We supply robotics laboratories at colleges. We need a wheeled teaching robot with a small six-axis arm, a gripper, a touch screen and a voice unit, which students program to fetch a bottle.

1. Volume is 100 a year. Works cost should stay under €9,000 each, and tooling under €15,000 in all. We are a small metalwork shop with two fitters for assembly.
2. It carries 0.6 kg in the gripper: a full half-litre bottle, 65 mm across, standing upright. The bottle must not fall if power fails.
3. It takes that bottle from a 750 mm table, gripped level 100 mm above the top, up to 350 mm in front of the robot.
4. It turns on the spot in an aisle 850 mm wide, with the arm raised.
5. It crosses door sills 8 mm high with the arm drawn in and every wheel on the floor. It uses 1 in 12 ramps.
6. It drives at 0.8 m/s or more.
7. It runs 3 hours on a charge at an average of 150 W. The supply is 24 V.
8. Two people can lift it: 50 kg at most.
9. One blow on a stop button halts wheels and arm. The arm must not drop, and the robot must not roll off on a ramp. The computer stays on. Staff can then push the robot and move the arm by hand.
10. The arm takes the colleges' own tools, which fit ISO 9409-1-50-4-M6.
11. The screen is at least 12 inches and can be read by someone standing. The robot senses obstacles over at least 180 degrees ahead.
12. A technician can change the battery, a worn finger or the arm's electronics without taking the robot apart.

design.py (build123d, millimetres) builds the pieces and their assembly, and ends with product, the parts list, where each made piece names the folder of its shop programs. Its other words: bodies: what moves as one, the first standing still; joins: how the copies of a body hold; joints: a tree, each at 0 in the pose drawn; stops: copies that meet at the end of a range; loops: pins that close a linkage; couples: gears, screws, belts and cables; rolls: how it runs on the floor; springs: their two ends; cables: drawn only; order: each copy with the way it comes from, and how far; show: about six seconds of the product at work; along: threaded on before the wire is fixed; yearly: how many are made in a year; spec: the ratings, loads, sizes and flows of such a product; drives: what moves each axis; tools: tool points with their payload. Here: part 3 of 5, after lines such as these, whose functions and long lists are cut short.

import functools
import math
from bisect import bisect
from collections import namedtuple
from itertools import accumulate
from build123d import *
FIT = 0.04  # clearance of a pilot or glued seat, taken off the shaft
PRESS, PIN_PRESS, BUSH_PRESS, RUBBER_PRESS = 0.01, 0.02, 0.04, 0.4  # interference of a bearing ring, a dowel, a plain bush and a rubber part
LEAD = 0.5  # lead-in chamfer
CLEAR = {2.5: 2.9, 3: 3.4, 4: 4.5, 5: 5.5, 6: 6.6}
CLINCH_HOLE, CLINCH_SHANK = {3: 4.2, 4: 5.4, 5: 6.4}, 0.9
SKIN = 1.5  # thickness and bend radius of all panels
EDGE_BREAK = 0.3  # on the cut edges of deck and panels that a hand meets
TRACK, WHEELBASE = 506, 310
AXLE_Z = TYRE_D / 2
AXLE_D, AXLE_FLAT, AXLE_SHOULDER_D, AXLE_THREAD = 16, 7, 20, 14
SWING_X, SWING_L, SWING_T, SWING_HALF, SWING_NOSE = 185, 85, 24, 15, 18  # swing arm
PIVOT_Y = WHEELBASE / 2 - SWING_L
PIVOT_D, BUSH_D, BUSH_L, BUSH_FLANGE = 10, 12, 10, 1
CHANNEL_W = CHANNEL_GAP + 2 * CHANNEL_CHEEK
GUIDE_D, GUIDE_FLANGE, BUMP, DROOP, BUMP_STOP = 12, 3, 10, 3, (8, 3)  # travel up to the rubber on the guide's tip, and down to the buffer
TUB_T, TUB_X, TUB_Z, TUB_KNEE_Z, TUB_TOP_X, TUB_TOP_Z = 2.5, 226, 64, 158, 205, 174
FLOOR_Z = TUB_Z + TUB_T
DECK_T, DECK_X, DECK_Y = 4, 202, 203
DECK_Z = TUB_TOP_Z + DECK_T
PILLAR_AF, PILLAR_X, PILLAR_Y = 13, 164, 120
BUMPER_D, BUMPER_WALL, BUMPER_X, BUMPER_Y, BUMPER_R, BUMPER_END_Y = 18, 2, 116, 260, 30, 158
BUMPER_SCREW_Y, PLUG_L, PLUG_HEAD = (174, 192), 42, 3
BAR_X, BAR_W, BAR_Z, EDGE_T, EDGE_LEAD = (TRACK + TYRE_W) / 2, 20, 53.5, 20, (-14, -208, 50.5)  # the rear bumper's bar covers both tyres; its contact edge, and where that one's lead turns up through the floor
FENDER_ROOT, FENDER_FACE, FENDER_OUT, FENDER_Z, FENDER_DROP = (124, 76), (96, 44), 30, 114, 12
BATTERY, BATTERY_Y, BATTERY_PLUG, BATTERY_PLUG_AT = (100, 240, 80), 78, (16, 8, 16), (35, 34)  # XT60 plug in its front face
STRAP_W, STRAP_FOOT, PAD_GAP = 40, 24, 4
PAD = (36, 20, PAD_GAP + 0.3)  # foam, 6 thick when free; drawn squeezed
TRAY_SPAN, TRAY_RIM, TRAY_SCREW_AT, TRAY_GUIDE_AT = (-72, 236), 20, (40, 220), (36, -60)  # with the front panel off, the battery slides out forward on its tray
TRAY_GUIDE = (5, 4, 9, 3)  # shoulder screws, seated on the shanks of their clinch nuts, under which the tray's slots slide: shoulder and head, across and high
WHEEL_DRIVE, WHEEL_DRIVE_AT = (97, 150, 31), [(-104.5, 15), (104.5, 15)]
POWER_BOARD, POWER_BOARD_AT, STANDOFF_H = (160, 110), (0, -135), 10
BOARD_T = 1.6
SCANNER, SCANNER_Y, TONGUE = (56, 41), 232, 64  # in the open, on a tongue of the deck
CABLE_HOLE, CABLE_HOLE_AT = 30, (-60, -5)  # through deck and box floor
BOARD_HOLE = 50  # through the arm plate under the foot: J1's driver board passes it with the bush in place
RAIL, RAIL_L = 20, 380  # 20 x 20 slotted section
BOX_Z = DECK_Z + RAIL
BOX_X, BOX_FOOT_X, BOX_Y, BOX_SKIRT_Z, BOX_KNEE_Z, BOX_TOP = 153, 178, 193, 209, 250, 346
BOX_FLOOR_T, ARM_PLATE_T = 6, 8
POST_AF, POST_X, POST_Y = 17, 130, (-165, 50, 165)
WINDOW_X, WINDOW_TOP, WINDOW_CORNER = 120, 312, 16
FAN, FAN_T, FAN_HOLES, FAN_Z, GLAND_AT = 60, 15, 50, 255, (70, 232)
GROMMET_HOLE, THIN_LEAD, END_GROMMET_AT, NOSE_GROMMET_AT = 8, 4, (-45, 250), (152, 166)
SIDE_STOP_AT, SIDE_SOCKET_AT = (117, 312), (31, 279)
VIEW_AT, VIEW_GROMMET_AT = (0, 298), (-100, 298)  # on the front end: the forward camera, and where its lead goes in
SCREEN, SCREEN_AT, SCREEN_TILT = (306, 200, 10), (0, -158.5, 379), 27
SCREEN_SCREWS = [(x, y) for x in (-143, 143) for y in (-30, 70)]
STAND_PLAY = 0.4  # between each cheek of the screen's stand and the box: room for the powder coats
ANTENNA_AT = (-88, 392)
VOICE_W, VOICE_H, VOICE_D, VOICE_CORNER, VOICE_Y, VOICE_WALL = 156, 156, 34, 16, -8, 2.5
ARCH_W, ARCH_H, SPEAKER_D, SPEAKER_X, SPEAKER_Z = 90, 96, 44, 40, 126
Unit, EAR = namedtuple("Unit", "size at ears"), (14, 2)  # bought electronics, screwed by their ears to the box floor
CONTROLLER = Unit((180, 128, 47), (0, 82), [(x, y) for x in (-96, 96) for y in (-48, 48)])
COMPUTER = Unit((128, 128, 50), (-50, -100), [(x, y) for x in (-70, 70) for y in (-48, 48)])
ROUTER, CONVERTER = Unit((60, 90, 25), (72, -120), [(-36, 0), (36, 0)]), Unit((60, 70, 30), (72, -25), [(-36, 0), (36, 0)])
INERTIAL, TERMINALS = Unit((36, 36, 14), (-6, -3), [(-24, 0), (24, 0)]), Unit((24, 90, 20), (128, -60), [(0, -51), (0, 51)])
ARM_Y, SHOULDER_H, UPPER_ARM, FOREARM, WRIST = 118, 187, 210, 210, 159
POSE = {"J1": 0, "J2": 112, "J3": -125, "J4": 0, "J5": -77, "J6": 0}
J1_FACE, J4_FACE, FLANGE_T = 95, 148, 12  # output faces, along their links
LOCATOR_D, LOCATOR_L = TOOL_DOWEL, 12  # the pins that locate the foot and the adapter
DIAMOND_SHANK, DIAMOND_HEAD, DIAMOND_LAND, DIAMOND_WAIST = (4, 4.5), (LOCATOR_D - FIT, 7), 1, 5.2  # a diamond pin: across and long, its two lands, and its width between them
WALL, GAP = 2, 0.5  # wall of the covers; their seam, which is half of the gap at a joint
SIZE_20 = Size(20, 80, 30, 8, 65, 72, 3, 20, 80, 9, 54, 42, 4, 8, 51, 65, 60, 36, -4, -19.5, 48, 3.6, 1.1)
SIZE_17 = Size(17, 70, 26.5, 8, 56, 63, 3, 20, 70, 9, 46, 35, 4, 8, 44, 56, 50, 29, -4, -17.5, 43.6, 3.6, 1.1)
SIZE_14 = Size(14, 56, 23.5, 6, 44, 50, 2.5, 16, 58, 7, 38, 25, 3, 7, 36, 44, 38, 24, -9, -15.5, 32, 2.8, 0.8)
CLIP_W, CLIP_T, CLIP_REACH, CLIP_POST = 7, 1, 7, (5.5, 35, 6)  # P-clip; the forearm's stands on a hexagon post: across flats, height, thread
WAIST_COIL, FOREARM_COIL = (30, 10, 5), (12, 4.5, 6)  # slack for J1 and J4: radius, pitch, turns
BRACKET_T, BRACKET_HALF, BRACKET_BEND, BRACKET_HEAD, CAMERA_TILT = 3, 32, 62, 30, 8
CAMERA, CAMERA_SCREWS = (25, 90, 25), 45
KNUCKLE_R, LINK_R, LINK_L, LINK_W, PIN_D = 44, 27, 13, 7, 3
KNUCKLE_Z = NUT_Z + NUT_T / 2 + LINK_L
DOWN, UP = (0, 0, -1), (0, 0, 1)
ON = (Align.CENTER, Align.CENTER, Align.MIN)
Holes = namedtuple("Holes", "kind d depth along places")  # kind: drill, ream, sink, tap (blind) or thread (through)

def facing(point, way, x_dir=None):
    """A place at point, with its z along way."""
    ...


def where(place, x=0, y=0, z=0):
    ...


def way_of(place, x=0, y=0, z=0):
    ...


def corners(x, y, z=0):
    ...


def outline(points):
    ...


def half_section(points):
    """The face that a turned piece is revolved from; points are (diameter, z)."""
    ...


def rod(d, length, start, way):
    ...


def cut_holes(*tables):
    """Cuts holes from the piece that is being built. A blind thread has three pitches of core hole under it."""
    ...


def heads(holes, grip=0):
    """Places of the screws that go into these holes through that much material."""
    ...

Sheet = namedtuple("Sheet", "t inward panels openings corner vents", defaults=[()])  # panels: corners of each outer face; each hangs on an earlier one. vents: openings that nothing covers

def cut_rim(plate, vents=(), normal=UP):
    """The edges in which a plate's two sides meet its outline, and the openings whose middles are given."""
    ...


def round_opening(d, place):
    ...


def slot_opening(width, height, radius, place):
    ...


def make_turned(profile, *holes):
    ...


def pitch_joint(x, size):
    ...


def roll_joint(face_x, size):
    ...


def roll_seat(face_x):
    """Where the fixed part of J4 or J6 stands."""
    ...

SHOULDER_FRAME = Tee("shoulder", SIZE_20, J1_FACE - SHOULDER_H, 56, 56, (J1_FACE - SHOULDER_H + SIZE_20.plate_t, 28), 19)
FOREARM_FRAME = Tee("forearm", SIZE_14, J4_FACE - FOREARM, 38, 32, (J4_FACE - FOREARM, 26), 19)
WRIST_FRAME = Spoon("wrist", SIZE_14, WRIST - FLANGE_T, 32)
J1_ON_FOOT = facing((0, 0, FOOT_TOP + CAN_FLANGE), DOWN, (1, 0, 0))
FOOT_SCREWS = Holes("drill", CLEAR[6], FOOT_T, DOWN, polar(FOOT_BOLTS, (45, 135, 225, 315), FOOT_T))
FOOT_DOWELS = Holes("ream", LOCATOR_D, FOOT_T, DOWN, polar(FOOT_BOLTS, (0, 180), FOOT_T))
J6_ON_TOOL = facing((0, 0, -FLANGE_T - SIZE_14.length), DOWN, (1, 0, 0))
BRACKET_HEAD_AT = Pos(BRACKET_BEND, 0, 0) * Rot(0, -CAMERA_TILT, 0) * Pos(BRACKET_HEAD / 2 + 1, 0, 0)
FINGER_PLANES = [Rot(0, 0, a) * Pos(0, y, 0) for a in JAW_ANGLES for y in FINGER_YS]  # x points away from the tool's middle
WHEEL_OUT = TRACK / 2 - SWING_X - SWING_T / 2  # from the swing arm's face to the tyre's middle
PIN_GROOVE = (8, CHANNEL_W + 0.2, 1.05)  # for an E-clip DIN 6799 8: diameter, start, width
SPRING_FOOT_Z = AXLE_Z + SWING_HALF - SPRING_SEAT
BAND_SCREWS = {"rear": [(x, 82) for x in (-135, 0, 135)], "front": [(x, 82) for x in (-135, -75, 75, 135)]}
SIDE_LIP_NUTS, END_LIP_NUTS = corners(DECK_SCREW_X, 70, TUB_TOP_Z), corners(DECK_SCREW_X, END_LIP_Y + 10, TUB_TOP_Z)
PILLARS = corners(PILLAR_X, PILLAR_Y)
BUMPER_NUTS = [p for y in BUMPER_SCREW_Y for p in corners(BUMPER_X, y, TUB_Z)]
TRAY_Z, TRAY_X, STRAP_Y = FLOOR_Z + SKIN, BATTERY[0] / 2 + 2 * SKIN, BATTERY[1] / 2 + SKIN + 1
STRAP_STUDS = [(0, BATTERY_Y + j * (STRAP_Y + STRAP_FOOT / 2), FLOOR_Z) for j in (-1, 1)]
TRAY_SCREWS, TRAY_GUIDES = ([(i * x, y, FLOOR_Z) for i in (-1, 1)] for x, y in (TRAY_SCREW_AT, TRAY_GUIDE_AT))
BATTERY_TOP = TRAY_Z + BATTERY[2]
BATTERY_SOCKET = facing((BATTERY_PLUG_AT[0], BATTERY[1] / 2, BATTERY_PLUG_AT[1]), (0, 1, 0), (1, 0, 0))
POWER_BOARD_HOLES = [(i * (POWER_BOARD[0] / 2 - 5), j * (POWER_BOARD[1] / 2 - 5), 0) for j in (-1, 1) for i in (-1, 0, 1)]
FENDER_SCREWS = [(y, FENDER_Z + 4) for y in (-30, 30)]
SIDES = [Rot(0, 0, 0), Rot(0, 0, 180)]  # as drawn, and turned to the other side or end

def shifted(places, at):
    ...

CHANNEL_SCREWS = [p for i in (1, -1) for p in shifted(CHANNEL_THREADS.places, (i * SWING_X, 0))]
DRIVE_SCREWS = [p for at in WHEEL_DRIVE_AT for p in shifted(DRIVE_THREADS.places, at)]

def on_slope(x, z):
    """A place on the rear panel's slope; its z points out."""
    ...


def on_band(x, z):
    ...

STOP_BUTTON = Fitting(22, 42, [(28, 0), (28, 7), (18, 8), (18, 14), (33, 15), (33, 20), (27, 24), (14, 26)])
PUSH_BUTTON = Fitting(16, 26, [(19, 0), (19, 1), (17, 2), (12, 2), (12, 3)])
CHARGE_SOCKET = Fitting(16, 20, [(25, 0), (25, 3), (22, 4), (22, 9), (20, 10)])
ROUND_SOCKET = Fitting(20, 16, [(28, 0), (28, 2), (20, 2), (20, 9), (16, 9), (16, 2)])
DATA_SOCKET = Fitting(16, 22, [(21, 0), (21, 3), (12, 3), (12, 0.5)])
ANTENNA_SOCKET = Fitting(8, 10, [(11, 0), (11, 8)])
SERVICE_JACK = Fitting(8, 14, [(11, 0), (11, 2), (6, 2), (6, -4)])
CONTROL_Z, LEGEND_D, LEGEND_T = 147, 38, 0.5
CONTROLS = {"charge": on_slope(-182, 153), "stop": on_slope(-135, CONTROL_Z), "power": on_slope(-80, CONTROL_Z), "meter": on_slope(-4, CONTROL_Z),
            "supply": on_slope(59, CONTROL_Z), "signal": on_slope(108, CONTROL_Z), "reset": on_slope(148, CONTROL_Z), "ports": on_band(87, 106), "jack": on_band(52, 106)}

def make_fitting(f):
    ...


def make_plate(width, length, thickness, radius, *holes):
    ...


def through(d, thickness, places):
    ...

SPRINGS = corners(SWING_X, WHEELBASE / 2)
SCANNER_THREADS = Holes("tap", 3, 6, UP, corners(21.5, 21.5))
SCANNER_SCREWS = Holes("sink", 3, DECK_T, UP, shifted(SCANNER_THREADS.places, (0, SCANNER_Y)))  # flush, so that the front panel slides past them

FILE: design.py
def make_deck():
    with BuildPart() as deck:
        with BuildSketch() as plan:
            Rectangle(2 * DECK_X, 2 * DECK_Y)
            Rectangle(TONGUE, SCANNER_Y + TONGUE / 2, align=(Align.CENTER, Align.MIN))
            fillet(plan.vertices(), 4)
        extrude(amount=DECK_T)
        chamfer(cut_rim(deck), EDGE_BREAK)
        cut_holes(through(CLEAR[5], DECK_T, PILLARS + SPRINGS), through(CLEAR[4], DECK_T, SIDE_LIP_NUTS + END_LIP_NUTS), through(CABLE_HOLE, DECK_T, [CABLE_HOLE_AT]), SCANNER_SCREWS)
    return deck.part


def make_grommet():
    """For a thin lead, from the panel's outer face."""
    seat = GROMMET_HOLE + RUBBER_PRESS
    return make_turned(([(GROMMET_HOLE - 1, -SKIN - 2.5), (seat, -SKIN - 1), (seat, 0), (GROMMET_HOLE + 3, 0), (GROMMET_HOLE + 2, 1.5)], [(THIN_LEAD, -SKIN - 2.5), (THIN_LEAD, 1.5)]))


def make_cable_bush(hole=CABLE_HOLE):
    """Lines a cable hole; its collar lies on the plate."""
    seat, bore = hole + RUBBER_PRESS, hole - 5
    return make_turned(([(hole - 1, -10), (seat, -8.5), (seat, 0), (hole + 5, 0), (hole + 4, 1.5)], [(bore + 2, -10), (bore, -8.5), (bore, 0), (bore + 2, 1.5)]))


def tray_sheet():
    """Lies on the tub's floor: two open slots behind, rims beside the battery, and a lip to pull it by."""
    z, (back, front), (slot_x, slot_y), half = FLOOR_Z, TRAY_SPAN, TRAY_GUIDE_AT, TRAY_GUIDE[0] / 2 + 0.25
    slots = [(i * slot_x + x, y, z) for i in (-1, 1) for x, y in ((-2 * half, back), (-half, back + 5), (-half, slot_y + 2 * half), (half, slot_y + 2 * half), (half, back + 5), (2 * half, back))]
    upright = lambda a, b: [(*a, z), (*b, z), (*b, z + TRAY_RIM), (*a, z + TRAY_RIM)]
    rims = [upright(*((i * TRAY_X, BATTERY_Y + j * BATTERY[1] / 2) for j in (-1, 1))) for i in (-1, 1)]
    holes = [round_opening(CLEAR[4], Pos(p)) for p in TRAY_SCREWS] + [round_opening(4, Pos(p)) for p in STRAP_STUDS]
    return Sheet(SKIN, UP, [[(-TRAY_X, back, z), *slots, (TRAY_X, back, z), (TRAY_X, front, z), (-TRAY_X, front, z)], *rims, upright((-STRAP_W / 2, front), (STRAP_W / 2, front))], holes, 1.5)


def strap_sheet():
    top, foot, half = BATTERY_TOP + PAD_GAP + SKIN, TRAY_Z + SKIN, STRAP_W / 2
    band = lambda y0, z0, y1, z1: [(-half, BATTERY_Y + y0, z0), (half, BATTERY_Y + y0, z0), (half, BATTERY_Y + y1, z1), (-half, BATTERY_Y + y1, z1)]
    legs = [band(j * STRAP_Y, top, j * STRAP_Y, foot) for j in (-1, 1)]
    feet = [band(j * STRAP_Y, foot, j * (STRAP_Y + STRAP_FOOT), foot) for j in (-1, 1)]
    return Sheet(SKIN, DOWN, [band(-STRAP_Y, top, STRAP_Y, top), *legs, *feet], [round_opening(CLEAR[4], Pos(x, y, foot)) for x, y, _ in STRAP_STUDS], 3)


def make_tray_guide():
    shoulder, high, head, head_h = TRAY_GUIDE
    return make_turned(([(4, -6), (4, 0), (shoulder, 0), (shoulder, high), (head, high), (head, high + head_h)], [(0, -6), (0, high + 1), (3, high + 1), (3, high + head_h)]))


def make_unit(size, threads=None, fins=0, ears=()):
    """A bought block that stands on z = 0; its sockets are left out"""
    with BuildPart() as unit:
        Box(*size, align=ON)
        fillet(unit.edges().filter_by(Axis.Z), 4)
        if fins:
            with Locations((0, 0, size[2])), GridLocations(size[0] / (fins + 2), 0, fins, 1):
                Box(4, size[1], 10, mode=Mode.SUBTRACT)
        if ears:
            with Locations(*ears):
                Box(EAR[0], EAR[0], EAR[1], align=ON)
            cut_holes(through(CLEAR[4], EAR[1], ears))
        if threads:
            cut_holes(threads)
    return unit.part


def make_battery():
    with BuildPart() as battery:
        add(make_unit(BATTERY))
        with Locations(BATTERY_SOCKET):
            Box(BATTERY_PLUG[0] - 2, BATTERY_PLUG[1] - 2, 8, align=(Align.CENTER, Align.CENTER, Align.MAX), mode=Mode.SUBTRACT)
    return battery.part


def make_battery_plug():
    with BuildPart() as plug:
        Box(*BATTERY_PLUG, align=ON)
        Box(BATTERY_PLUG[0] - 2, BATTERY_PLUG[1] - 2, 7.5, align=(Align.CENTER, Align.CENTER, Align.MAX))
    return plug.part


def make_scanner():
    width, height = SCANNER
    with BuildPart() as scanner:
        with BuildSketch():
            RectangleRounded(width, width, 8)
        extrude(amount=height / 2)
        Cylinder(22, height, align=ON)
        cut_holes(SCANNER_THREADS)
    return scanner.part


BUMPER_HOLES = Holes("drill", CLEAR[5], BUMPER_D, UP, [(x, y, -BUMPER_D / 2) for x, y, _ in BUMPER_NUTS if y < 0])


def make_bumper():
    """A tube bent to a U; it lies under the tub's floor."""
    with BuildPart() as bumper:
        with BuildLine():
            FilletPolyline((-BUMPER_X, -BUMPER_END_Y), (-BUMPER_X, -BUMPER_Y), (BUMPER_X, -BUMPER_Y), (BUMPER_X, -BUMPER_END_Y), radius=BUMPER_R)
        with BuildSketch(Plane((-BUMPER_X, -BUMPER_END_Y, 0), z_dir=(0, -1, 0))):
            Circle(BUMPER_D / 2)
            Circle(BUMPER_D / 2 - BUMPER_WALL, mode=Mode.SUBTRACT)
        sweep()
        cut_holes(BUMPER_HOLES)
    return bumper.part


def make_rear_bumper():
    """Two legs, welded to a closed bar behind the tyres that carries the contact edge."""
    front = BUMPER_Y + BUMPER_D / 2 - BAR_W
    middle = Pos(0, -front - BAR_W / 2, BAR_Z - TUB_Z + BUMPER_D / 2)
    with BuildPart() as bumper:
        with Locations(middle):
            Box(2 * BAR_X, BAR_W, BAR_W)
        chamfer(bumper.edges(), LEAD)
        with Locations(middle):
            Box(2 * (BAR_X - BUMPER_WALL), BAR_W - 2 * BUMPER_WALL, BAR_W - 2 * BUMPER_WALL, mode=Mode.SUBTRACT)
        for d, weld, mode in ((BUMPER_D, 1, Mode.ADD), (BUMPER_D - 2 * BUMPER_WALL, 0, Mode.SUBTRACT)):
            add([rod(d, front - BUMPER_END_Y + weld, (i * BUMPER_X, -BUMPER_END_Y, 0), (0, -1, 0)) for i in (-1, 1)], mode=mode)
        cut_holes(BUMPER_HOLES, Holes("drill", GROMMET_HOLE, BAR_W, (0, -1, 0), [(EDGE_LEAD[0], -front, EDGE_LEAD[2] - TUB_Z + BUMPER_D / 2)]))
    return bumper.part


PLUG_HOLES = Holes("drill", CLEAR[5], BUMPER_D - 2 * BUMPER_WALL, (-1, 0, 0), [(BUMPER_D / 2 - BUMPER_WALL, 0, BUMPER_END_Y - y) for y in BUMPER_SCREW_Y])


def bumper_plug_profile():
    shank, head = BUMPER_D - 2 * BUMPER_WALL - 0.2, BUMPER_D - 0.4
    return [(shank - 2, -PLUG_L), (shank, 1 - PLUG_L), (shank, 0), (head, 0), (head, PLUG_HEAD)], [(0, -PLUG_L), (0, PLUG_HEAD)]


def make_bumper_plug():
    """Closes the tube's end, and keeps the screws from crushing it"""
    return make_turned(bumper_plug_profile(), PLUG_HOLES)


def make_fender():
    """Fills the gap between two tyres; z points away from the tub."""
    def block(wall):
        faces = [slot_opening(w - 2 * wall, h - 2 * wall, 8 - wall, Pos(0, y, z)) for (w, h), y, z in ((FENDER_ROOT, 0, 0), (FENDER_FACE, -FENDER_DROP, FENDER_OUT - wall))]
        return Solid.make_loft([f.outer_wire() for f in faces], ruled=True)

    screws = [(y, z - FENDER_Z, 0) for y, z in FENDER_SCREWS]
    with BuildPart() as fender:
        add(block(0))
        add(block(3).cut(*(rod(8, FENDER_OUT, p, UP) for p in screws)), mode=Mode.SUBTRACT)
        cut_holes(Holes("drill", 2.3, 12, UP, screws))
    return fender.part


def make_power_board():
    return make_plate(*POWER_BOARD, BOARD_T, 3, through(3.2, BOARD_T, POWER_BOARD_HOLES))


# ============================================================ box
RAIL_SLOT = [(3, 10), (3, 8.2), (5.5, 8.2), (5.5, 6.7), (2.8, 4), (-2.8, 4), (-5.5, 6.7), (-5.5, 8.2), (-3, 8.2), (-3, 10), (-RAIL / 2, RAIL / 2)]
RAIL_SECTION = [tuple(where(Rot(0, 0, a), *p))[:2] for a in (0, 90, 180, 270) for p in RAIL_SLOT]
RAIL_HOLES = Holes("drill", CLEAR[5], RAIL, DOWN, [(0, j * PILLAR_Y, RAIL / 2) for j in (-1, 1)])


def make_rail():
    with BuildPart() as rail:
        extrude(outline([(x, 0, z) for x, z in RAIL_SECTION]), RAIL_L / 2, both=True)
        cut_holes(RAIL_HOLES)
    return rail.part


POSTS = [(i * POST_X, y, 0) for y in POST_Y for i in (-1, 1)]
UNITS = {"Arm controller": CONTROLLER, "Computer": COMPUTER, "Router": ROUTER, "Converter": CONVERTER, "Inertial sensor": INERTIAL, "Terminal strip": TERMINALS}
UNIT_THREADS = Holes("thread", 4, BOX_FLOOR_T, DOWN, [(unit.at[0] + x, unit.at[1] + y, BOX_FLOOR_T) for unit in UNITS.values() for x, y in unit.ears])
LOW_Z, HIGH_Z = BOX_Z + BOX_FLOOR_T / 2, BOX_TOP - ARM_PLATE_T / 2  # the panels' screws go into the edges of the two plates
SIDE_LOW, SIDE_HIGH, STAND_SCREWS, END_LOW, END_HIGH = (-150, 0, 150), (20, 170), (-170, -95), (-150, 150), (-135, 135)
VOICE_SOLE, VOICE_TOE = 4, 20  # a sole under each leg, screwed down before and behind it
VOICE_FEET = [(i * (VOICE_W + ARCH_W) / 4, VOICE_Y + y, 0) for i in (-1, 1) for y in (-VOICE_TOE / 2, VOICE_D + VOICE_TOE / 2)]
VOICE_LEAD_AT, SCREEN_LEADS_AT = (0, VOICE_Y + 22), (90, -50)
PLATE_CABLE_HOLES = VOICE_LEAD_AT, SCREEN_LEADS_AT


def edge_threads(half_x, along_sides, along_ends, z):
    sides = [Holes("tap", 3, 8, (-i, 0, 0), [(i * half_x, y, z) for y in along_sides]) for i in (-1, 1)]
    return sides + [Holes("tap", 3, 8, (0, -j, 0), [(x, j * (BOX_Y - SKIN), z) for x in along_ends]) for j in (-1, 1)]


BOX_FLOOR_THREADS = edge_threads(BOX_FOOT_X - SKIN, SIDE_LOW, END_LOW, BOX_FLOOR_T / 2)
ARM_PLATE_EDGE = edge_threads(BOX_X - SKIN, SIDE_HIGH + STAND_SCREWS, END_HIGH, ARM_PLATE_T / 2)
WAIST_CLIP = facing((WAIST_COIL[0] + CLIP_REACH, ARM_Y, 0), DOWN, (-1, 0, 0))  # under the arm plate, where the harness's slack begins
ARM_PLATE_FACE = [Holes(kind, d, ARM_PLATE_T, DOWN, [(x, y, ARM_PLATE_T) for x, y, _ in places]) for kind, d, places in (
    ("thread", 6, shifted(FOOT_SCREWS.places, (0, ARM_Y))), *(("ream", d - PIN_PRESS, shifted([p], (0, ARM_Y))) for d, p in zip((LOCATOR_D, DIAMOND_SHANK[0]), FOOT_DOWELS.places)),
    ("thread", 4, VOICE_FEET), ("thread", 3, [WAIST_CLIP.position]), ("drill", CLEAR[6], POSTS))]
BOX_FLOOR_FACE = [through(CLEAR[5], BOX_FLOOR_T, PILLARS), through(CLEAR[6], BOX_FLOOR_T, POSTS), UNIT_THREADS]


def make_box_floor():
    return make_plate(2 * (BOX_FOOT_X - SKIN), 2 * (BOX_Y - SKIN), BOX_FLOOR_T, 3, *BOX_FLOOR_FACE, *BOX_FLOOR_THREADS, through(CABLE_HOLE, BOX_FLOOR_T, [CABLE_HOLE_AT]))


def make_arm_plate():
    return make_plate(2 * (BOX_X - SKIN), 2 * (BOX_Y - SKIN), ARM_PLATE_T, 3, *ARM_PLATE_FACE, *ARM_PLATE_EDGE, through(CABLE_HOLE, ARM_PLATE_T, PLATE_CABLE_HOLES), through(BOARD_HOLE, ARM_PLATE_T, [(0, ARM_Y)]))


BOX_EDGE = [(BOX_X, BOX_TOP), (BOX_X, BOX_KNEE_Z), (BOX_FOOT_X, BOX_SKIRT_Z), (BOX_FOOT_X, BOX_Z - 1)]
VENTS = [(y, 292) for y in range(-150, -20, 14)]


def on_side(i, y, z, x=BOX_X):
    return facing((i * x, y, z), (i, 0, 0), (0, i, 0))


def box_side_sheet(i):
    """Wall, flare and skirt; i is 1 on the right."""
    strips = [[(i * x, j * BOX_Y, z) for (x, z), j in ((a, -1), (a, 1), (b, 1), (b, -1))] for a, b in zip(BOX_EDGE, BOX_EDGE[1:])]
    openings = [round_opening(CLEAR[3], on_side(i, y, HIGH_Z)) for y in SIDE_HIGH + STAND_SCREWS] + [round_opening(CLEAR[3], on_side(i, y, LOW_Z, BOX_FOOT_X)) for y in SIDE_LOW]
    if i < 0:
        openings += [round_opening(f.thread + 0.3, on_side(i, *at)) for f, at in ((STOP_BUTTON, SIDE_STOP_AT), (DATA_SOCKET, SIDE_SOCKET_AT))]
    return Sheet(SKIN, (-i, 0, 0), strips, openings, 1, [slot_opening(5, 50, 2.4, on_side(i, *p)) for p in VENTS])


END_SCREWS = [(x, HIGH_Z) for x in END_HIGH] + [(x, LOW_Z) for x in END_LOW]
FAN_SCREWS = shifted(corners(FAN_HOLES / 2, FAN_HOLES / 2), (0, FAN_Z))
FAN_SLOTS = [(x, FAN_Z) for x in range(-24, 25, 6)]
VIEW_SCREWS = [(i * CAMERA_SCREWS / 2, VIEW_AT[1]) for i in (-1, 1)]
GLAND, GLAND_PITCH, GLAND_L, GREY_LEAD = 16, 1.5, 20, 10  # M16 x 1.5 cable gland; four cores of 2.5 mm2


def end_outline(inset):
    edge = [(x - inset, z - inset * (0 < k < 3)) for k, (x, z) in enumerate(BOX_EDGE)]
    return [(-x, z) for x, z in edge] + edge[::-1]


def make_end_frame():
    """Lying flat: y is the robot's z."""
    window = [(WINDOW_X, BOX_Z - 2), (WINDOW_X, WINDOW_TOP - WINDOW_CORNER), (WINDOW_X - WINDOW_CORNER, WINDOW_TOP)]
    with BuildPart() as frame:
        with BuildSketch():
            Polygon(*end_outline(0), align=None)
            Polygon(*window, *((-x, z) for x, z in window[::-1]), align=None, mode=Mode.SUBTRACT)
            with Locations(*END_SCREWS):
                Circle(CLEAR[3] / 2, mode=Mode.SUBTRACT)
        extrude(amount=SKIN)
        chamfer(cut_rim(frame), EDGE_BREAK)
    return frame.part


def make_end_panel(*more):
    """With the fan's grille and two cable holes; the front one has more holes, for the forward camera."""
    with BuildPart() as panel:
        with BuildSketch():
            Polygon(*end_outline(SKIN + 0.5), align=None)
            for d, places in ((CLEAR[3], END_SCREWS), (CLEAR[4], FAN_SCREWS), (GLAND + 0.3, [GLAND_AT]), (GROMMET_HOLE, [END_GROMMET_AT]), *more):
                with Locations(*places):
                    Circle(d / 2, mode=Mode.SUBTRACT)
            for x, z in FAN_SLOTS:
                with Locations((x, z)):
                    SlotOverall(2 * round(math.sqrt((FAN / 2 - 2) ** 2 - x * x)), 4, 90, mode=Mode.SUBTRACT)
        extrude(amount=SKIN)
        chamfer(cut_rim(panel, FAN_SLOTS), EDGE_BREAK)
    return panel.part


FAN_THREADS = Holes("thread", 4, FAN_T, DOWN, corners(FAN_HOLES / 2, FAN_HOLES / 2))


def make_fan():
    with BuildPart() as fan:
        with BuildSketch():
            RectangleRounded(FAN, FAN, 4)
            Circle(FAN / 2 - 1.5, mode=Mode.SUBTRACT)
            Circle(12)
            with PolarLocations(20, 7):
                Rectangle(18, 3)
        extrude(amount=-FAN_T)
        cut_holes(FAN_THREADS)
    return fan.part


def make_gland():
    return make_turned(([(GLAND, -9), (GLAND, 0), (21, 0), (21, 4), (17, 4), (17, 7), (21, 7), (21, 15), (13, GLAND_L)], [(GREY_LEAD, -9), (GREY_LEAD, GLAND_L)]))


SCREEN_PLACE = Pos(SCREEN_AT) * Rot(SCREEN_TILT, 0, 0)
STAND_X, STAND_SPAN, STAND_FOOT_Z = BOX_X + STAND_PLAY + SKIN, (-42, 95), BOX_TOP - 11


def stand_sheet():
    """A slope for the screen between two cheeks, which lie on the box's sides."""
    edge = lambda i: [where(SCREEN_PLACE, i * STAND_X, y) for y in STAND_SPAN]
    cheeks = [[*edge(i), *((p.X, p.Y, STAND_FOOT_Z) for p in edge(i)[::-1])] for i in (-1, 1)]
    openings = [round_opening(CLINCH_HOLE[4], SCREEN_PLACE * Pos(p)) for p in SCREEN_SCREWS] + [slot_opening(200, 70, 12, SCREEN_PLACE * Pos(0, 25))]
    openings += [round_opening(CLEAR[3], on_side(i, y, HIGH_Z, STAND_X)) for i in (-1, 1) for y in STAND_SCREWS]
    openings += [round_opening(ANTENNA_SOCKET.thread + 0.3, on_side(1, *ANTENNA_AT, STAND_X))]
    return Sheet(SKIN, way_of(SCREEN_PLACE, z=-1), [edge(-1) + edge(1)[::-1], *cheeks], openings, 4)


RECEIVER_AT, USB = Pos(-120, SCREEN[1] / 2, SCREEN[2] / 2), (12, 9, 4.5)  # USB A plug


def make_receiver():
    with BuildPart() as receiver:
        Box(34, 14, 11, align=(Align.CENTER, Align.MIN, Align.CENTER))
        fillet(receiver.edges().filter_by(Axis.Y), 3)
        Box(*USB, align=(Align.CENTER, Align.MAX, Align.CENTER))
    return receiver.part


def make_data_plug():
    return make_turned(([(12, 0), (12, 2.5), (20, 2.5), (20, 34), (9, 48)], [(0, 0), (0, 48)]))


def make_screen():
    with BuildPart() as screen:
        add(make_plate(*SCREEN, 5, through(CLEAR[4], SCREEN[2], SCREEN_SCREWS)))
        with Locations(RECEIVER_AT):
            Box(*USB, align=(Align.CENTER, Align.MAX, Align.CENTER), mode=Mode.SUBTRACT)
        with BuildSketch(Plane.XY.offset(SCREEN[2])):
            with Locations((0, 7)):
                Rectangle(270, 168)
        extrude(amount=-0.4, mode=Mode.SUBTRACT)
    return screen.part


THUMB_D, THUMB_H, THUMB_L = 13, 5, 16


def thumb_screw_profile():
    return [(3, -THUMB_L), (4, LEAD - THUMB_L), (4, -3), (3, -3), (3, 0), (THUMB_D, 0), (THUMB_D, THUMB_H)], [(0, -THUMB_L), (0, THUMB_H)]


def make_thumb_screw():
    return make_turned(thumb_screw_profile())


def make_antenna():
    """A stub on a right-angle SMA foot."""
    with BuildPart() as antenna:
        add(make_fitting(ANTENNA_SOCKET))
        with Locations(Pos(0, -6, 11) * Rot(-90, 0, 0)):
            Cone(5.5, 4, 78, align=ON)
    return antenna.part


# The voice unit is drawn lying on its face: x across, y up, z toward its back.
VOICE_OUTLINE = [(i * x, y) for i in (1, -1) for x, y in [(ARCH_W / 2, ARCH_H), (ARCH_W / 2, 0), (VOICE_W / 2, 0), (VOICE_W / 2, VOICE_H - VOICE_CORNER), (VOICE_W / 2 - VOICE_CORNER, VOICE_H)][::i]]
VOICE_BOSSES = [(i * x, y) for i in (-1, 1) for x, y in ((62, 14), (68, 100))]
VOICE_BOARD, VOICE_BOARD_Y, VOICE_BOARD_Z = (84, 48), 70, 8
VOICE_BOARD_SCREWS = [(i * 37, VOICE_BOARD_Y) for i in (-1, 1)]

def make_voice_housing():
    with BuildPart() as housing:
        with BuildSketch() as face:
            Polygon(*VOICE_OUTLINE, align=None)
            fillet([v for v in face.vertices() if v.Y > 1], 6)
        extrude(amount=VOICE_D)
        with BuildSketch(Plane.XY.offset(VOICE_WALL)):
            offset(face.sketch, -VOICE_WALL)
            with Locations(*VOICE_BOSSES):
                Circle(4, mode=Mode.SUBTRACT)
        extrude(amount=VOICE_D, mode=Mode.SUBTRACT)
        with Locations(*((x - math.copysign(4, -x) / 2, y, VOICE_BOARD_Z + BOARD_T) for x, y in VOICE_BOARD_SCREWS)):
            Box(14, 10, 9, align=ON)
        with Locations(*((x, 0, VOICE_D / 2) for x, _, _ in VOICE_FEET[::2])):
            Box((VOICE_W - ARCH_W) / 2, VOICE_SOLE, VOICE_D + 2 * VOICE_TOE, align=(Align.CENTER, Align.MIN, Align.CENTER))
        cut_holes(Holes("drill", SPEAKER_D - 6, VOICE_WALL, UP, [(i * SPEAKER_X, SPEAKER_Z, 0) for i in (-1, 1)]),
                  Holes("drill", 2.3, 12, DOWN, [(x, y, VOICE_D) for x, y in VOICE_BOSSES]),
                  Holes("drill", 2.3, 9, UP, [(x, y, VOICE_BOARD_Z + BOARD_T) for x, y in VOICE_BOARD_SCREWS]),
                  Holes("drill", CLEAR[4], VOICE_SOLE, (0, 1, 0), [(x, 0, y - VOICE_Y) for x, y, _ in VOICE_FEET]),
                  Holes("drill", 10, VOICE_WALL + 2, (0, 1, 0), [(0, ARCH_H - 1, 22)]))
    return housing.part


def make_voice_back():
    with BuildPart() as back:
        with BuildSketch() as face:
            Polygon(*((x, max(y, VOICE_SOLE + GAP)) for x, y in VOICE_OUTLINE), align=None)
            fillet([v for v in face.vertices() if v.Y > 2 * VOICE_SOLE], 6)
            with Locations(*VOICE_BOSSES):
                Circle(CLEAR[3] / 2, mode=Mode.SUBTRACT)
        extrude(amount=VOICE_WALL)
    return back.part


def make_speaker():
    return make_turned(([(SPEAKER_D - 3, -2), (SPEAKER_D, 0), (SPEAKER_D - 6.4, 0), (SPEAKER_D - 6.4, 4), (24, 12), (24, 19)], [(SPEAKER_D - 8, -2), (14, 4), (0, 1), (0, 19)]))


# ============================================================ standard parts
CAP_HEAD = {2.5: 4.5, 3: 5.5, 4: 7, 5: 8.5, 6: 10}
BUTTON_HEAD = {3: (5.7, 1.65), 4: (7.6, 2.2), 5: (9.5, 2.75), 6: (10.5, 3.3)}
KEY = {2.5: 2, 3: 2.5, 4: 3, 5: 4, 6: 5}
CLINCH_BODY = {4: (7.9, 2), 5: (8.7, 2)}
BUFFER, STUD_L = (16, AXLE_Z - SWING_HALF - DROOP - FLOOR_Z), 10


@functools.cache
def make_screw(kind, d, length):
    if kind == "cap":
        head, key = [(d, 0), (CAP_HEAD[d], 0), (CAP_HEAD[d], 0.9 * d), (0.9 * CAP_HEAD[d], d)], KEY[d]
    elif kind == "button":
        across, high = BUTTON_HEAD[d]
        head, key = [(d, 0), (across, 0), (across, 0.15 * high), (0.8 * across, 0.65 * high), (0.45 * across, high)], 0.6 * d
    elif kind == "sunk":
        head, key = [(d, -0.62 * d), (2.24 * d, 0)], 0.6 * d
    elif kind == "tapping":
        head, key = [(d, 0), (5.5, 0), (5.5, 1.4), (3.6, 2.4)], 0.6 * d
    else:
        head, key = [(d, 0)], d / 2
    with BuildPart() as screw:
        revolve(half_section([(0, -length), (0.76 * d, -length), (d, 0.12 * d - length), *head, (0, head[-1][1])]), Axis.Z)
        with BuildSketch(Plane.XY.offset(head[-1][1])):
            RegularPolygon(key / 2, 6, major_radius=False)
        extrude(amount=-0.4 * d, mode=Mode.SUBTRACT)
    return screw.part


@functools.cache
def make_nut(d, across_flats, height):
    with BuildPart() as nut:
        with BuildSketch():
            RegularPolygon(across_flats / 2, 6, major_radius=False)
            Circle(d / 2, mode=Mode.SUBTRACT)
        extrude(amount=height)
    return nut.part


@functools.cache
def make_clinch_nut(d):
    body, high = CLINCH_BODY[d]
    return make_turned(([(CLINCH_HOLE[d], -CLINCH_SHANK), (CLINCH_HOLE[d], 0), (body, 0), (body, high)], [(d, -CLINCH_SHANK), (d, high)]))


@functools.cache
def make_dowel(d, length):
    return make_turned(([(d - 0.6, 0), (d, 0.3), (d, length - 0.3), (d - 0.6, length)], [(0, 0), (0, length)]))


def make_diamond_pin():
    """Its lands lie on y, and only clock the piece. It is pressed in to its shoulder with x toward the round dowel or spigot, and that way its hole may lie 0.1 off."""
    (shank, deep), (head, high), land = DIAMOND_SHANK, DIAMOND_HEAD, DIAMOND_LAND / 2
    reach = math.sqrt((head / 2) ** 2 - land**2)
    with BuildPart() as pin:
        revolve(half_section([(0, -deep), (shank - 2 * LEAD, -deep), (shank, LEAD - deep), (shank, 0), (head, 0), (head, high - LEAD), (head - 2 * LEAD, high), (0, high)]), Axis.Z)
        with BuildSketch():
            with PolarLocations(0, 2):
                Polygon((head, -head), (head, head), (land, head), (land, reach), (DIAMOND_WAIST / 2, 0), (land, -reach), (land, -head), align=None)
        extrude(amount=high, mode=Mode.SUBTRACT)
    return pin.part


def make_e_clip():
    with BuildPart() as clip:
        with BuildSketch():
            Circle(8)
            Circle(PIN_GROOVE[0] / 2, mode=Mode.SUBTRACT)
            Rectangle(9, 6.8, align=(Align.MIN, Align.CENTER), mode=Mode.SUBTRACT)
        extrude(amount=1)
    return clip.part


def make_buffer(d, height):
    return make_turned(([(d, 0), (d - 3, height)], [(0, 0), (0, height)]))


def make_bush():
    return make_turned(([(BUSH_D + BUSH_PRESS, -BUSH_L + BUSH_FLANGE), (BUSH_D + BUSH_PRESS, 0), (18, 0), (18, BUSH_FLANGE)], [(PIVOT_D + FIT, -BUSH_L + BUSH_FLANGE), (PIVOT_D + FIT, BUSH_FLANGE)]))


# ============================================================ where everything stands
WHEELS = {"rear left": (-1, -1), "rear right": (1, -1), "front left": (-1, 1), "front right": (1, 1)}
SWINGS = [facing((i * SWING_X, j * PIVOT_Y, AXLE_Z), (j, 0, 0), (0, j, 0)) for i, j in WHEELS.values()]
AXLES = [facing((i * (SWING_X + SWING_T / 2), j * WHEELBASE / 2, AXLE_Z), (i, 0, 0), (0, j, 0)) for i, j in WHEELS.values()]
PIVOTS = [facing((i * (SWING_X - CHANNEL_W / 2), j * PIVOT_Y, AXLE_Z), (i, 0, 0), DOWN) for i, j in WHEELS.values()]
ENDS = [turn * facing((0, SKIN - BOX_Y, 0), (0, -1, 0), (1, 0, 0)) for turn in SIDES]
END_FITTINGS = {"rear": ("Cable gland", "Gland nut"), "front": ("Release switch", "Panel nut M16")}
END_PANELS, BUMPERS = {"rear": "End panel", "front": "Front end panel"}, {"rear": "Rear bumper", "front": "Bumper"}
VIEW = ENDS[1] * Pos(*VIEW_AT, SKIN) * Rot(0, 0, 90)  # the forward camera
POWER_PLACE, BATTERY_PLACE = Pos(*POWER_BOARD_AT, TUB_Z + STANDOFF_H), Pos(0, BATTERY_Y, TRAY_Z)
VOICE = facing((0, VOICE_Y, BOX_TOP), (0, 1, 0), (-1, 0, 0))
SIDE_STOP, SIDE_SOCKET, ANTENNA = on_side(-1, *SIDE_STOP_AT), on_side(-1, *SIDE_SOCKET_AT), on_side(1, *ANTENNA_AT, STAND_X)
UNIT_Z = BOX_Z + BOX_FLOOR_T

FOOT = Pos(0, ARM_Y, BOX_TOP)
LINKS = {"shoulder": FOOT * Pos(0, 0, SHOULDER_H) * Rot(0, -90, 0)}
LINKS["upper arm"] = LINKS["shoulder"] * Rot(0, POSE["J2"], 0)
LINKS["elbow"] = LINKS["upper arm"] * Pos(UPPER_ARM, 0, 0) * Rot(0, POSE["J3"], 0)
LINKS["forearm"] = LINKS["elbow"] * Pos(FOREARM, 0, 0)
LINKS["wrist"] = LINKS["forearm"] * Rot(0, POSE["J5"], 0)
TOOL = LINKS["wrist"] * facing((WRIST, 0, 0), (1, 0, 0), DOWN)
FINGERS = [TOOL * plane for plane in FINGER_PLANES]
KNUCKLES = [f * Pos(KNUCKLE_R, 0, KNUCKLE_Z) for f in FINGERS]
CAMERA_PLACE = TOOL * BRACKET_HEAD_AT * Pos(0, 0, BRACKET_T)

Axle = namedtuple("Axle", "name size on moves fixed turning rated peak speed")  # fixed, turning: the joint's place in each of its links
JOINTS = [
    Axle("J1", SIZE_20, "base", "shoulder", FOOT * J1_ON_FOOT, LINKS["shoulder"] * roll_joint(SHOULDER_FRAME.foot_x, SIZE_20), 28, 54, 90),
    Axle("J2", SIZE_20, "shoulder", "upper arm", LINKS["shoulder"] * pitch_joint(0, SIZE_20), LINKS["upper arm"] * pitch_joint(0, SIZE_20), 28, 54, 90),
    Axle("J3", SIZE_17, "upper arm", "elbow", LINKS["upper arm"] * pitch_joint(UPPER_ARM, SIZE_17), LINKS["elbow"] * pitch_joint(0, SIZE_17), 15, 28, 90),
    Axle("J4", SIZE_14, "elbow", "forearm", LINKS["elbow"] * roll_seat(J4_FACE), LINKS["forearm"] * roll_joint(FOREARM_FRAME.foot_x, SIZE_14), 5, 11, 120),
    Axle("J5", SIZE_14, "forearm", "wrist", LINKS["forearm"] * pitch_joint(0, SIZE_14), LINKS["wrist"] * pitch_joint(0, SIZE_14), 5, 11, 120),
    Axle("J6", SIZE_14, "wrist", "tool", LINKS["wrist"] * roll_seat(WRIST_FRAME.face_x), TOOL * J6_ON_TOOL, 5, 11, 180),
]

PLACES, BODIES, NAMED = {}, {}, {}  # piece: its places; body: its copies; (group, piece): its copies


def stand(piece, places, body="base", group=None):
    """Notes where copies of a piece stand, and what they move with."""
    places = places if isinstance(places, list) else [places]
    names = [f"{piece}-{len(PLACES.get(piece, [])) + k + 1}" for k in range(len(places))]
    PLACES.setdefault(piece, []).extend(places)
    BODIES.setdefault(body, []).extend(names)
    NAMED.setdefault((group, piece), []).extend(names)


def of(group, *pieces):
    """The copies of these pieces in one group."""
    return [name for piece in pieces for name in NAMED[group, piece]]


def every(*pieces):
    return [f"{piece}-{k + 1}" for piece in pieces for k in range(len(PLACES[piece]))]


def level(places, z, way=UP):
    return [facing((x, y, z), way, (1, 0, 0)) for x, y, *_ in places]


# Chassis
for piece in ("Tub", "Rear panel", "Battery tray", "Battery strap", "Left box side", "Right box side", "Screen stand"):
    stand(piece, Location())
stand("Front panel", SIDES[1])
stand("Deck", Pos(0, 0, TUB_TOP_Z))
stand("Clinch nut M4", level(SIDE_LIP_NUTS, TUB_TOP_Z - TUB_T, DOWN), group="tub lips")
for turn, end in zip(SIDES, ("rear", "front")):
    stand("Clinch nut M4", [turn * on_band(*p) * Pos(0, 0, -SKIN - TUB_T) * Rot(180, 0, 0) for p in BAND_SCREWS[end]], group=f"{end} flange")
    stand("Clinch nut M4", [turn * p for p in level(END_LIP_NUTS[:2], TUB_TOP_Z - SKIN, DOWN)], group=end)
    stand("Band screw", [turn * on_band(*p) for p in BAND_SCREWS[end]], group=end)
    stand("Deck screw", [turn * p for p in level(END_LIP_NUTS[:2], DECK_Z)], group=end)
    stand(BUMPERS[end], turn * Pos(0, 0, TUB_Z - BUMPER_D / 2), group=end)
    stand("Bumper plug", [turn * facing((i * BUMPER_X, -BUMPER_END_Y, TUB_Z - BUMPER_D / 2), (0, 1, 0), UP) for i in (-1, 1)], group=end)
stand("Clinch nut M4", level(TRAY_SCREWS + TRAY_GUIDES, TUB_Z, DOWN), group="tray")
stand("Clinch nut M5", level(BUMPER_NUTS, FLOOR_Z))
stand("Contact edge", facing((0, -BUMPER_Y - BUMPER_D / 2, BAR_Z), (0, -1, 0), (1, 0, 0)))
stand("Grommet", level([EDGE_LEAD], TUB_Z, DOWN), group="floor")
stand("Grommet", facing((EDGE_LEAD[0], BAR_W - BUMPER_Y - BUMPER_D / 2, EDGE_LEAD[2]), (0, 1, 0)), group="bar")
stand("Bumper screw", level(BUMPER_NUTS, TUB_Z - BUMPER_D, DOWN))
stand("Standoff", level(shifted(POWER_BOARD_HOLES, POWER_BOARD_AT), TUB_Z))
stand("Power board", POWER_PLACE)
stand("Board screw", [POWER_PLACE * p for p in level(POWER_BOARD_HOLES, BOARD_T)])
stand("Battery", BATTERY_PLACE)
stand("Battery plug", BATTERY_PLACE * BATTERY_SOCKET)
stand("Foam pad", [Pos(0, BATTERY_Y + j * (BATTERY[1] / 2 - PAD[1] / 2 - 3), BATTERY_TOP + PAD_GAP - PAD[2]) for j in (-1, 1)])
stand("Strap stud", level(STRAP_STUDS, FLOOR_Z))
stand("Strap nut", level(STRAP_STUDS, TRAY_Z + SKIN))
stand("Tray guide", level(TRAY_GUIDES, TUB_Z + CLINCH_SHANK))
stand("Floor screw", level(TRAY_SCREWS, TRAY_Z), group="tray")
stand("Wheel drive", level(WHEEL_DRIVE_AT, FLOOR_Z))
stand("Floor screw", level(DRIVE_SCREWS, TUB_Z, DOWN), group="drives")
stand("Pillar", level(PILLARS, FLOOR_Z))
stand("Frame screw", level(CHANNEL_SCREWS, TUB_Z, DOWN), group="channels")
stand("Frame screw", level(PILLARS, TUB_Z, DOWN), group="pillars")
stand("Frame screw", level(SPRINGS, DECK_Z), group="guides")
stand("Deck screw", level(SIDE_LIP_NUTS, DECK_Z), group="tub lips")
for plate, places, z in (("Deck", [CABLE_HOLE_AT], DECK_Z), ("Box floor", [CABLE_HOLE_AT], UNIT_Z), ("Arm plate", PLATE_CABLE_HOLES, BOX_TOP)):
    stand("Cable bush", level(places, z), group=plate)
stand("Board bush", Pos(0, ARM_Y, BOX_TOP))
stand("Scanner", Pos(0, SCANNER_Y, DECK_Z))
stand("Scanner screw", level(SCANNER_SCREWS.places, TUB_TOP_Z, DOWN))
for i, side in ((-1, "left"), (1, "right")):
    stand("Pivot channel", Pos(i * SWING_X, 0, FLOOR_Z), group=side)
    stand("Fender", on_side(i, 0, FENDER_Z, TUB_X), group=side)
    stand("Tapping screw", [facing((i * (TUB_X - TUB_T), y, z), (-i, 0, 0)) for y, z in FENDER_SCREWS], group=side)
for wheel, swing, axle, pivot, seat in zip(WHEELS, SWINGS, AXLES, PIVOTS, SPRINGS):
    arm = f"{wheel} swing arm"
    stand("Swing arm", swing, arm, wheel)
    stand("Bush", [swing * facing((0, 0, k * SWING_T / 2), (0, 0, k)) for k in (-1, 1)], arm, wheel)
    stand("Hub stator", axle, arm, wheel)
    stand("Axle nut", axle * Pos(0, 0, -SWING_T - 7), arm, wheel)
    stand("Set screw", swing * facing((SWING_L + AXLE_FLAT + 10, 0, 0), (1, 0, 0)), arm, wheel)
    for piece in ("Hub rotor", "Tyre"):
        stand(piece, axle * Pos(0, 0, WHEEL_OUT), f"{wheel} wheel", wheel)
    stand("Pivot pin", pivot, group=wheel)
    stand("E-clip", pivot * Pos(0, 0, PIN_GROOVE[1]), group=wheel)
    stand("Spring", level([seat], SPRING_FOOT_Z), group=wheel)
    stand("Spring guide", level([seat], TUB_TOP_Z), group=wheel)
    stand("Bump stop", level([seat], SPRING_FOOT_Z + BUMP + BUMP_STOP[1], DOWN), group=wheel)
    stand("Buffer", level([seat], FLOOR_Z), group=wheel)

FITTINGS = [("Charge socket", CHARGE_SOCKET, CONTROLS["charge"], "rear"), ("Stop button", STOP_BUTTON, CONTROLS["stop"], "rear"), ("Power button", PUSH_BUTTON, CONTROLS["power"], "rear"),
            ("Reset button", PUSH_BUTTON, CONTROLS["reset"], "rear"), ("Round socket", ROUND_SOCKET, CONTROLS["supply"], "rear"), ("Round socket", ROUND_SOCKET, CONTROLS["signal"], "rear"),
            ("Stop button", STOP_BUTTON, SIDE_STOP, "left"), ("Data socket", DATA_SOCKET, SIDE_SOCKET, "left"), ("Antenna", ANTENNA_SOCKET, ANTENNA, "stand"),
            ("Service jack", SERVICE_JACK, CONTROLS["jack"], "band")]
PANEL_NUT = {22: 27, 20: 24, 16: 19, 8: 11}  # thread: across flats
PANEL_NUT_T = 3
for piece, fitting, place, panel in FITTINGS:
    stand(piece, place * Pos(0, 0, LEGEND_T * (place is CONTROLS["stop"])), group=panel)
    stand(f"Panel nut M{fitting.thread}", place * Pos(0, 0, -SKIN - PANEL_NUT_T), group=panel)
stand("Stop collar", CONTROLS["stop"])
stand("Voltmeter", CONTROLS["meter"])
stand("Service ports", CONTROLS["ports"])
stand("Round plug", CONTROLS["supply"] * Pos(0, 0, 9))
stand("Socket cap", CONTROLS["signal"] * Pos(0, 0, 9))
stand("Grommet", on_slope(*NOSE_GROMMET_AT), group="slope")

# Box
stand("Rail", [Pos(i * PILLAR_X, 0, DECK_Z + RAIL / 2) for i in (-1, 1)])
stand("Box floor", Pos(0, 0, BOX_Z))
stand("Rail screw", level(PILLARS, UNIT_Z))
stand("Post", level(POSTS, UNIT_Z))
stand("Post screw", level(POSTS, BOX_Z, DOWN), group="below")
stand("Post screw", level(POSTS, BOX_TOP), group="above")
for piece, unit in UNITS.items():
    stand(piece, Pos(*unit.at, UNIT_Z))
stand("Unit screw", level(UNIT_THREADS.places, UNIT_Z + EAR[1]))
stand("Arm plate", Pos(0, 0, BOX_TOP - ARM_PLATE_T))
for i, side in ((-1, "left"), (1, "right")):
    stand("Panel screw", [on_side(i, y, HIGH_Z) for y in SIDE_HIGH] + [on_side(i, y, LOW_Z, BOX_FOOT_X) for y in SIDE_LOW], group=side)
    stand("Long panel screw", [on_side(i, y, HIGH_Z, STAND_X) for y in STAND_SCREWS], group=side)
for place, (end, (fitting, nut)) in zip(ENDS, END_FITTINGS.items()):
    stand(END_PANELS[end], place, group=end)
    stand("End frame", place * Pos(0, 0, SKIN), group=end)
    stand("Long panel screw", [place * p for p in level(END_SCREWS, 2 * SKIN)], group=end)
    stand("Fan", place * Pos(0, FAN_Z), group=end)
    stand("Fan screw", [place * p for p in level(FAN_SCREWS, SKIN)], group=end)
    stand(fitting, place * Pos(*GLAND_AT, SKIN), group=end)
    stand(nut, place * Pos(*GLAND_AT, -PANEL_NUT_T), group=end)
    stand("Grommet", place * Pos(*END_GROMMET_AT, SKIN), group=end)
stand("Grommet", ENDS[1] * Pos(*VIEW_GROMMET_AT, SKIN), group="front")
stand("Front camera screw", [VIEW * Pos(0, i * CAMERA_SCREWS / 2, -SKIN) * Rot(180, 0, 0) for i in (-1, 1)])
stand("Data plug", SIDE_SOCKET * Pos(0, 0, 0.5))
stand("Clinch nut M4", [SCREEN_PLACE * p for p in level(SCREEN_SCREWS, -SKIN, DOWN)], group="stand")
stand("Screen", SCREEN_PLACE)
stand("Thumb screw", [SCREEN_PLACE * p for p in level(SCREEN_SCREWS, SCREEN[2])])
stand("Receiver", SCREEN_PLACE * RECEIVER_AT)
stand("Voice housing", VOICE)
stand("Voice back", VOICE * Pos(0, 0, VOICE_D))
stand("Speaker", [VOICE * Pos(i * SPEAKER_X, SPEAKER_Z) for i in (-1, 1)])
stand("Voice board", VOICE * Pos(0, VOICE_BOARD_Y, VOICE_BOARD_Z))
stand("Tapping screw", [VOICE * p for p in level(VOICE_BOSSES, VOICE_D + VOICE_WALL)], group="voice back")
stand("Tapping screw", [VOICE * p for p in level(VOICE_BOARD_SCREWS, VOICE_BOARD_Z, DOWN)], group="voice board")
stand("Voice screw", level(VOICE_FEET, BOX_TOP + VOICE_SOLE))

# Arm
stand("Arm foot", FOOT)
stand("Foot screw", [FOOT * p for p in heads(FOOT_SCREWS)])
stand("Dowel 6", FOOT * level(FOOT_DOWELS.places, -LOCATOR_L / 2)[0], group="foot")
stand("Diamond pin", FOOT * level(FOOT_DOWELS.places, 0)[1], group="foot")
OUTPUT_SCREW = dict(zip(POSE, ["Output screw M4"] * 3 + ["Output screw M3"] * 2 + ["Flange screw"]))
BRAKES = {20: ("Brake", "Brake disc"), 17: ("Brake", "Brake disc"), 14: ("Wrist brake", "Wrist brake disc")}
MODULE_SCREW = {20: "Module screw", 17: "Module screw", 14: "Wrist module screw"}
BRIDGES = {**dict.fromkeys(("J2", "J3", "J4", "J5"), "Lead bridge"), "J6": "Slip ring bridge"}  # the harness passes J1's board by
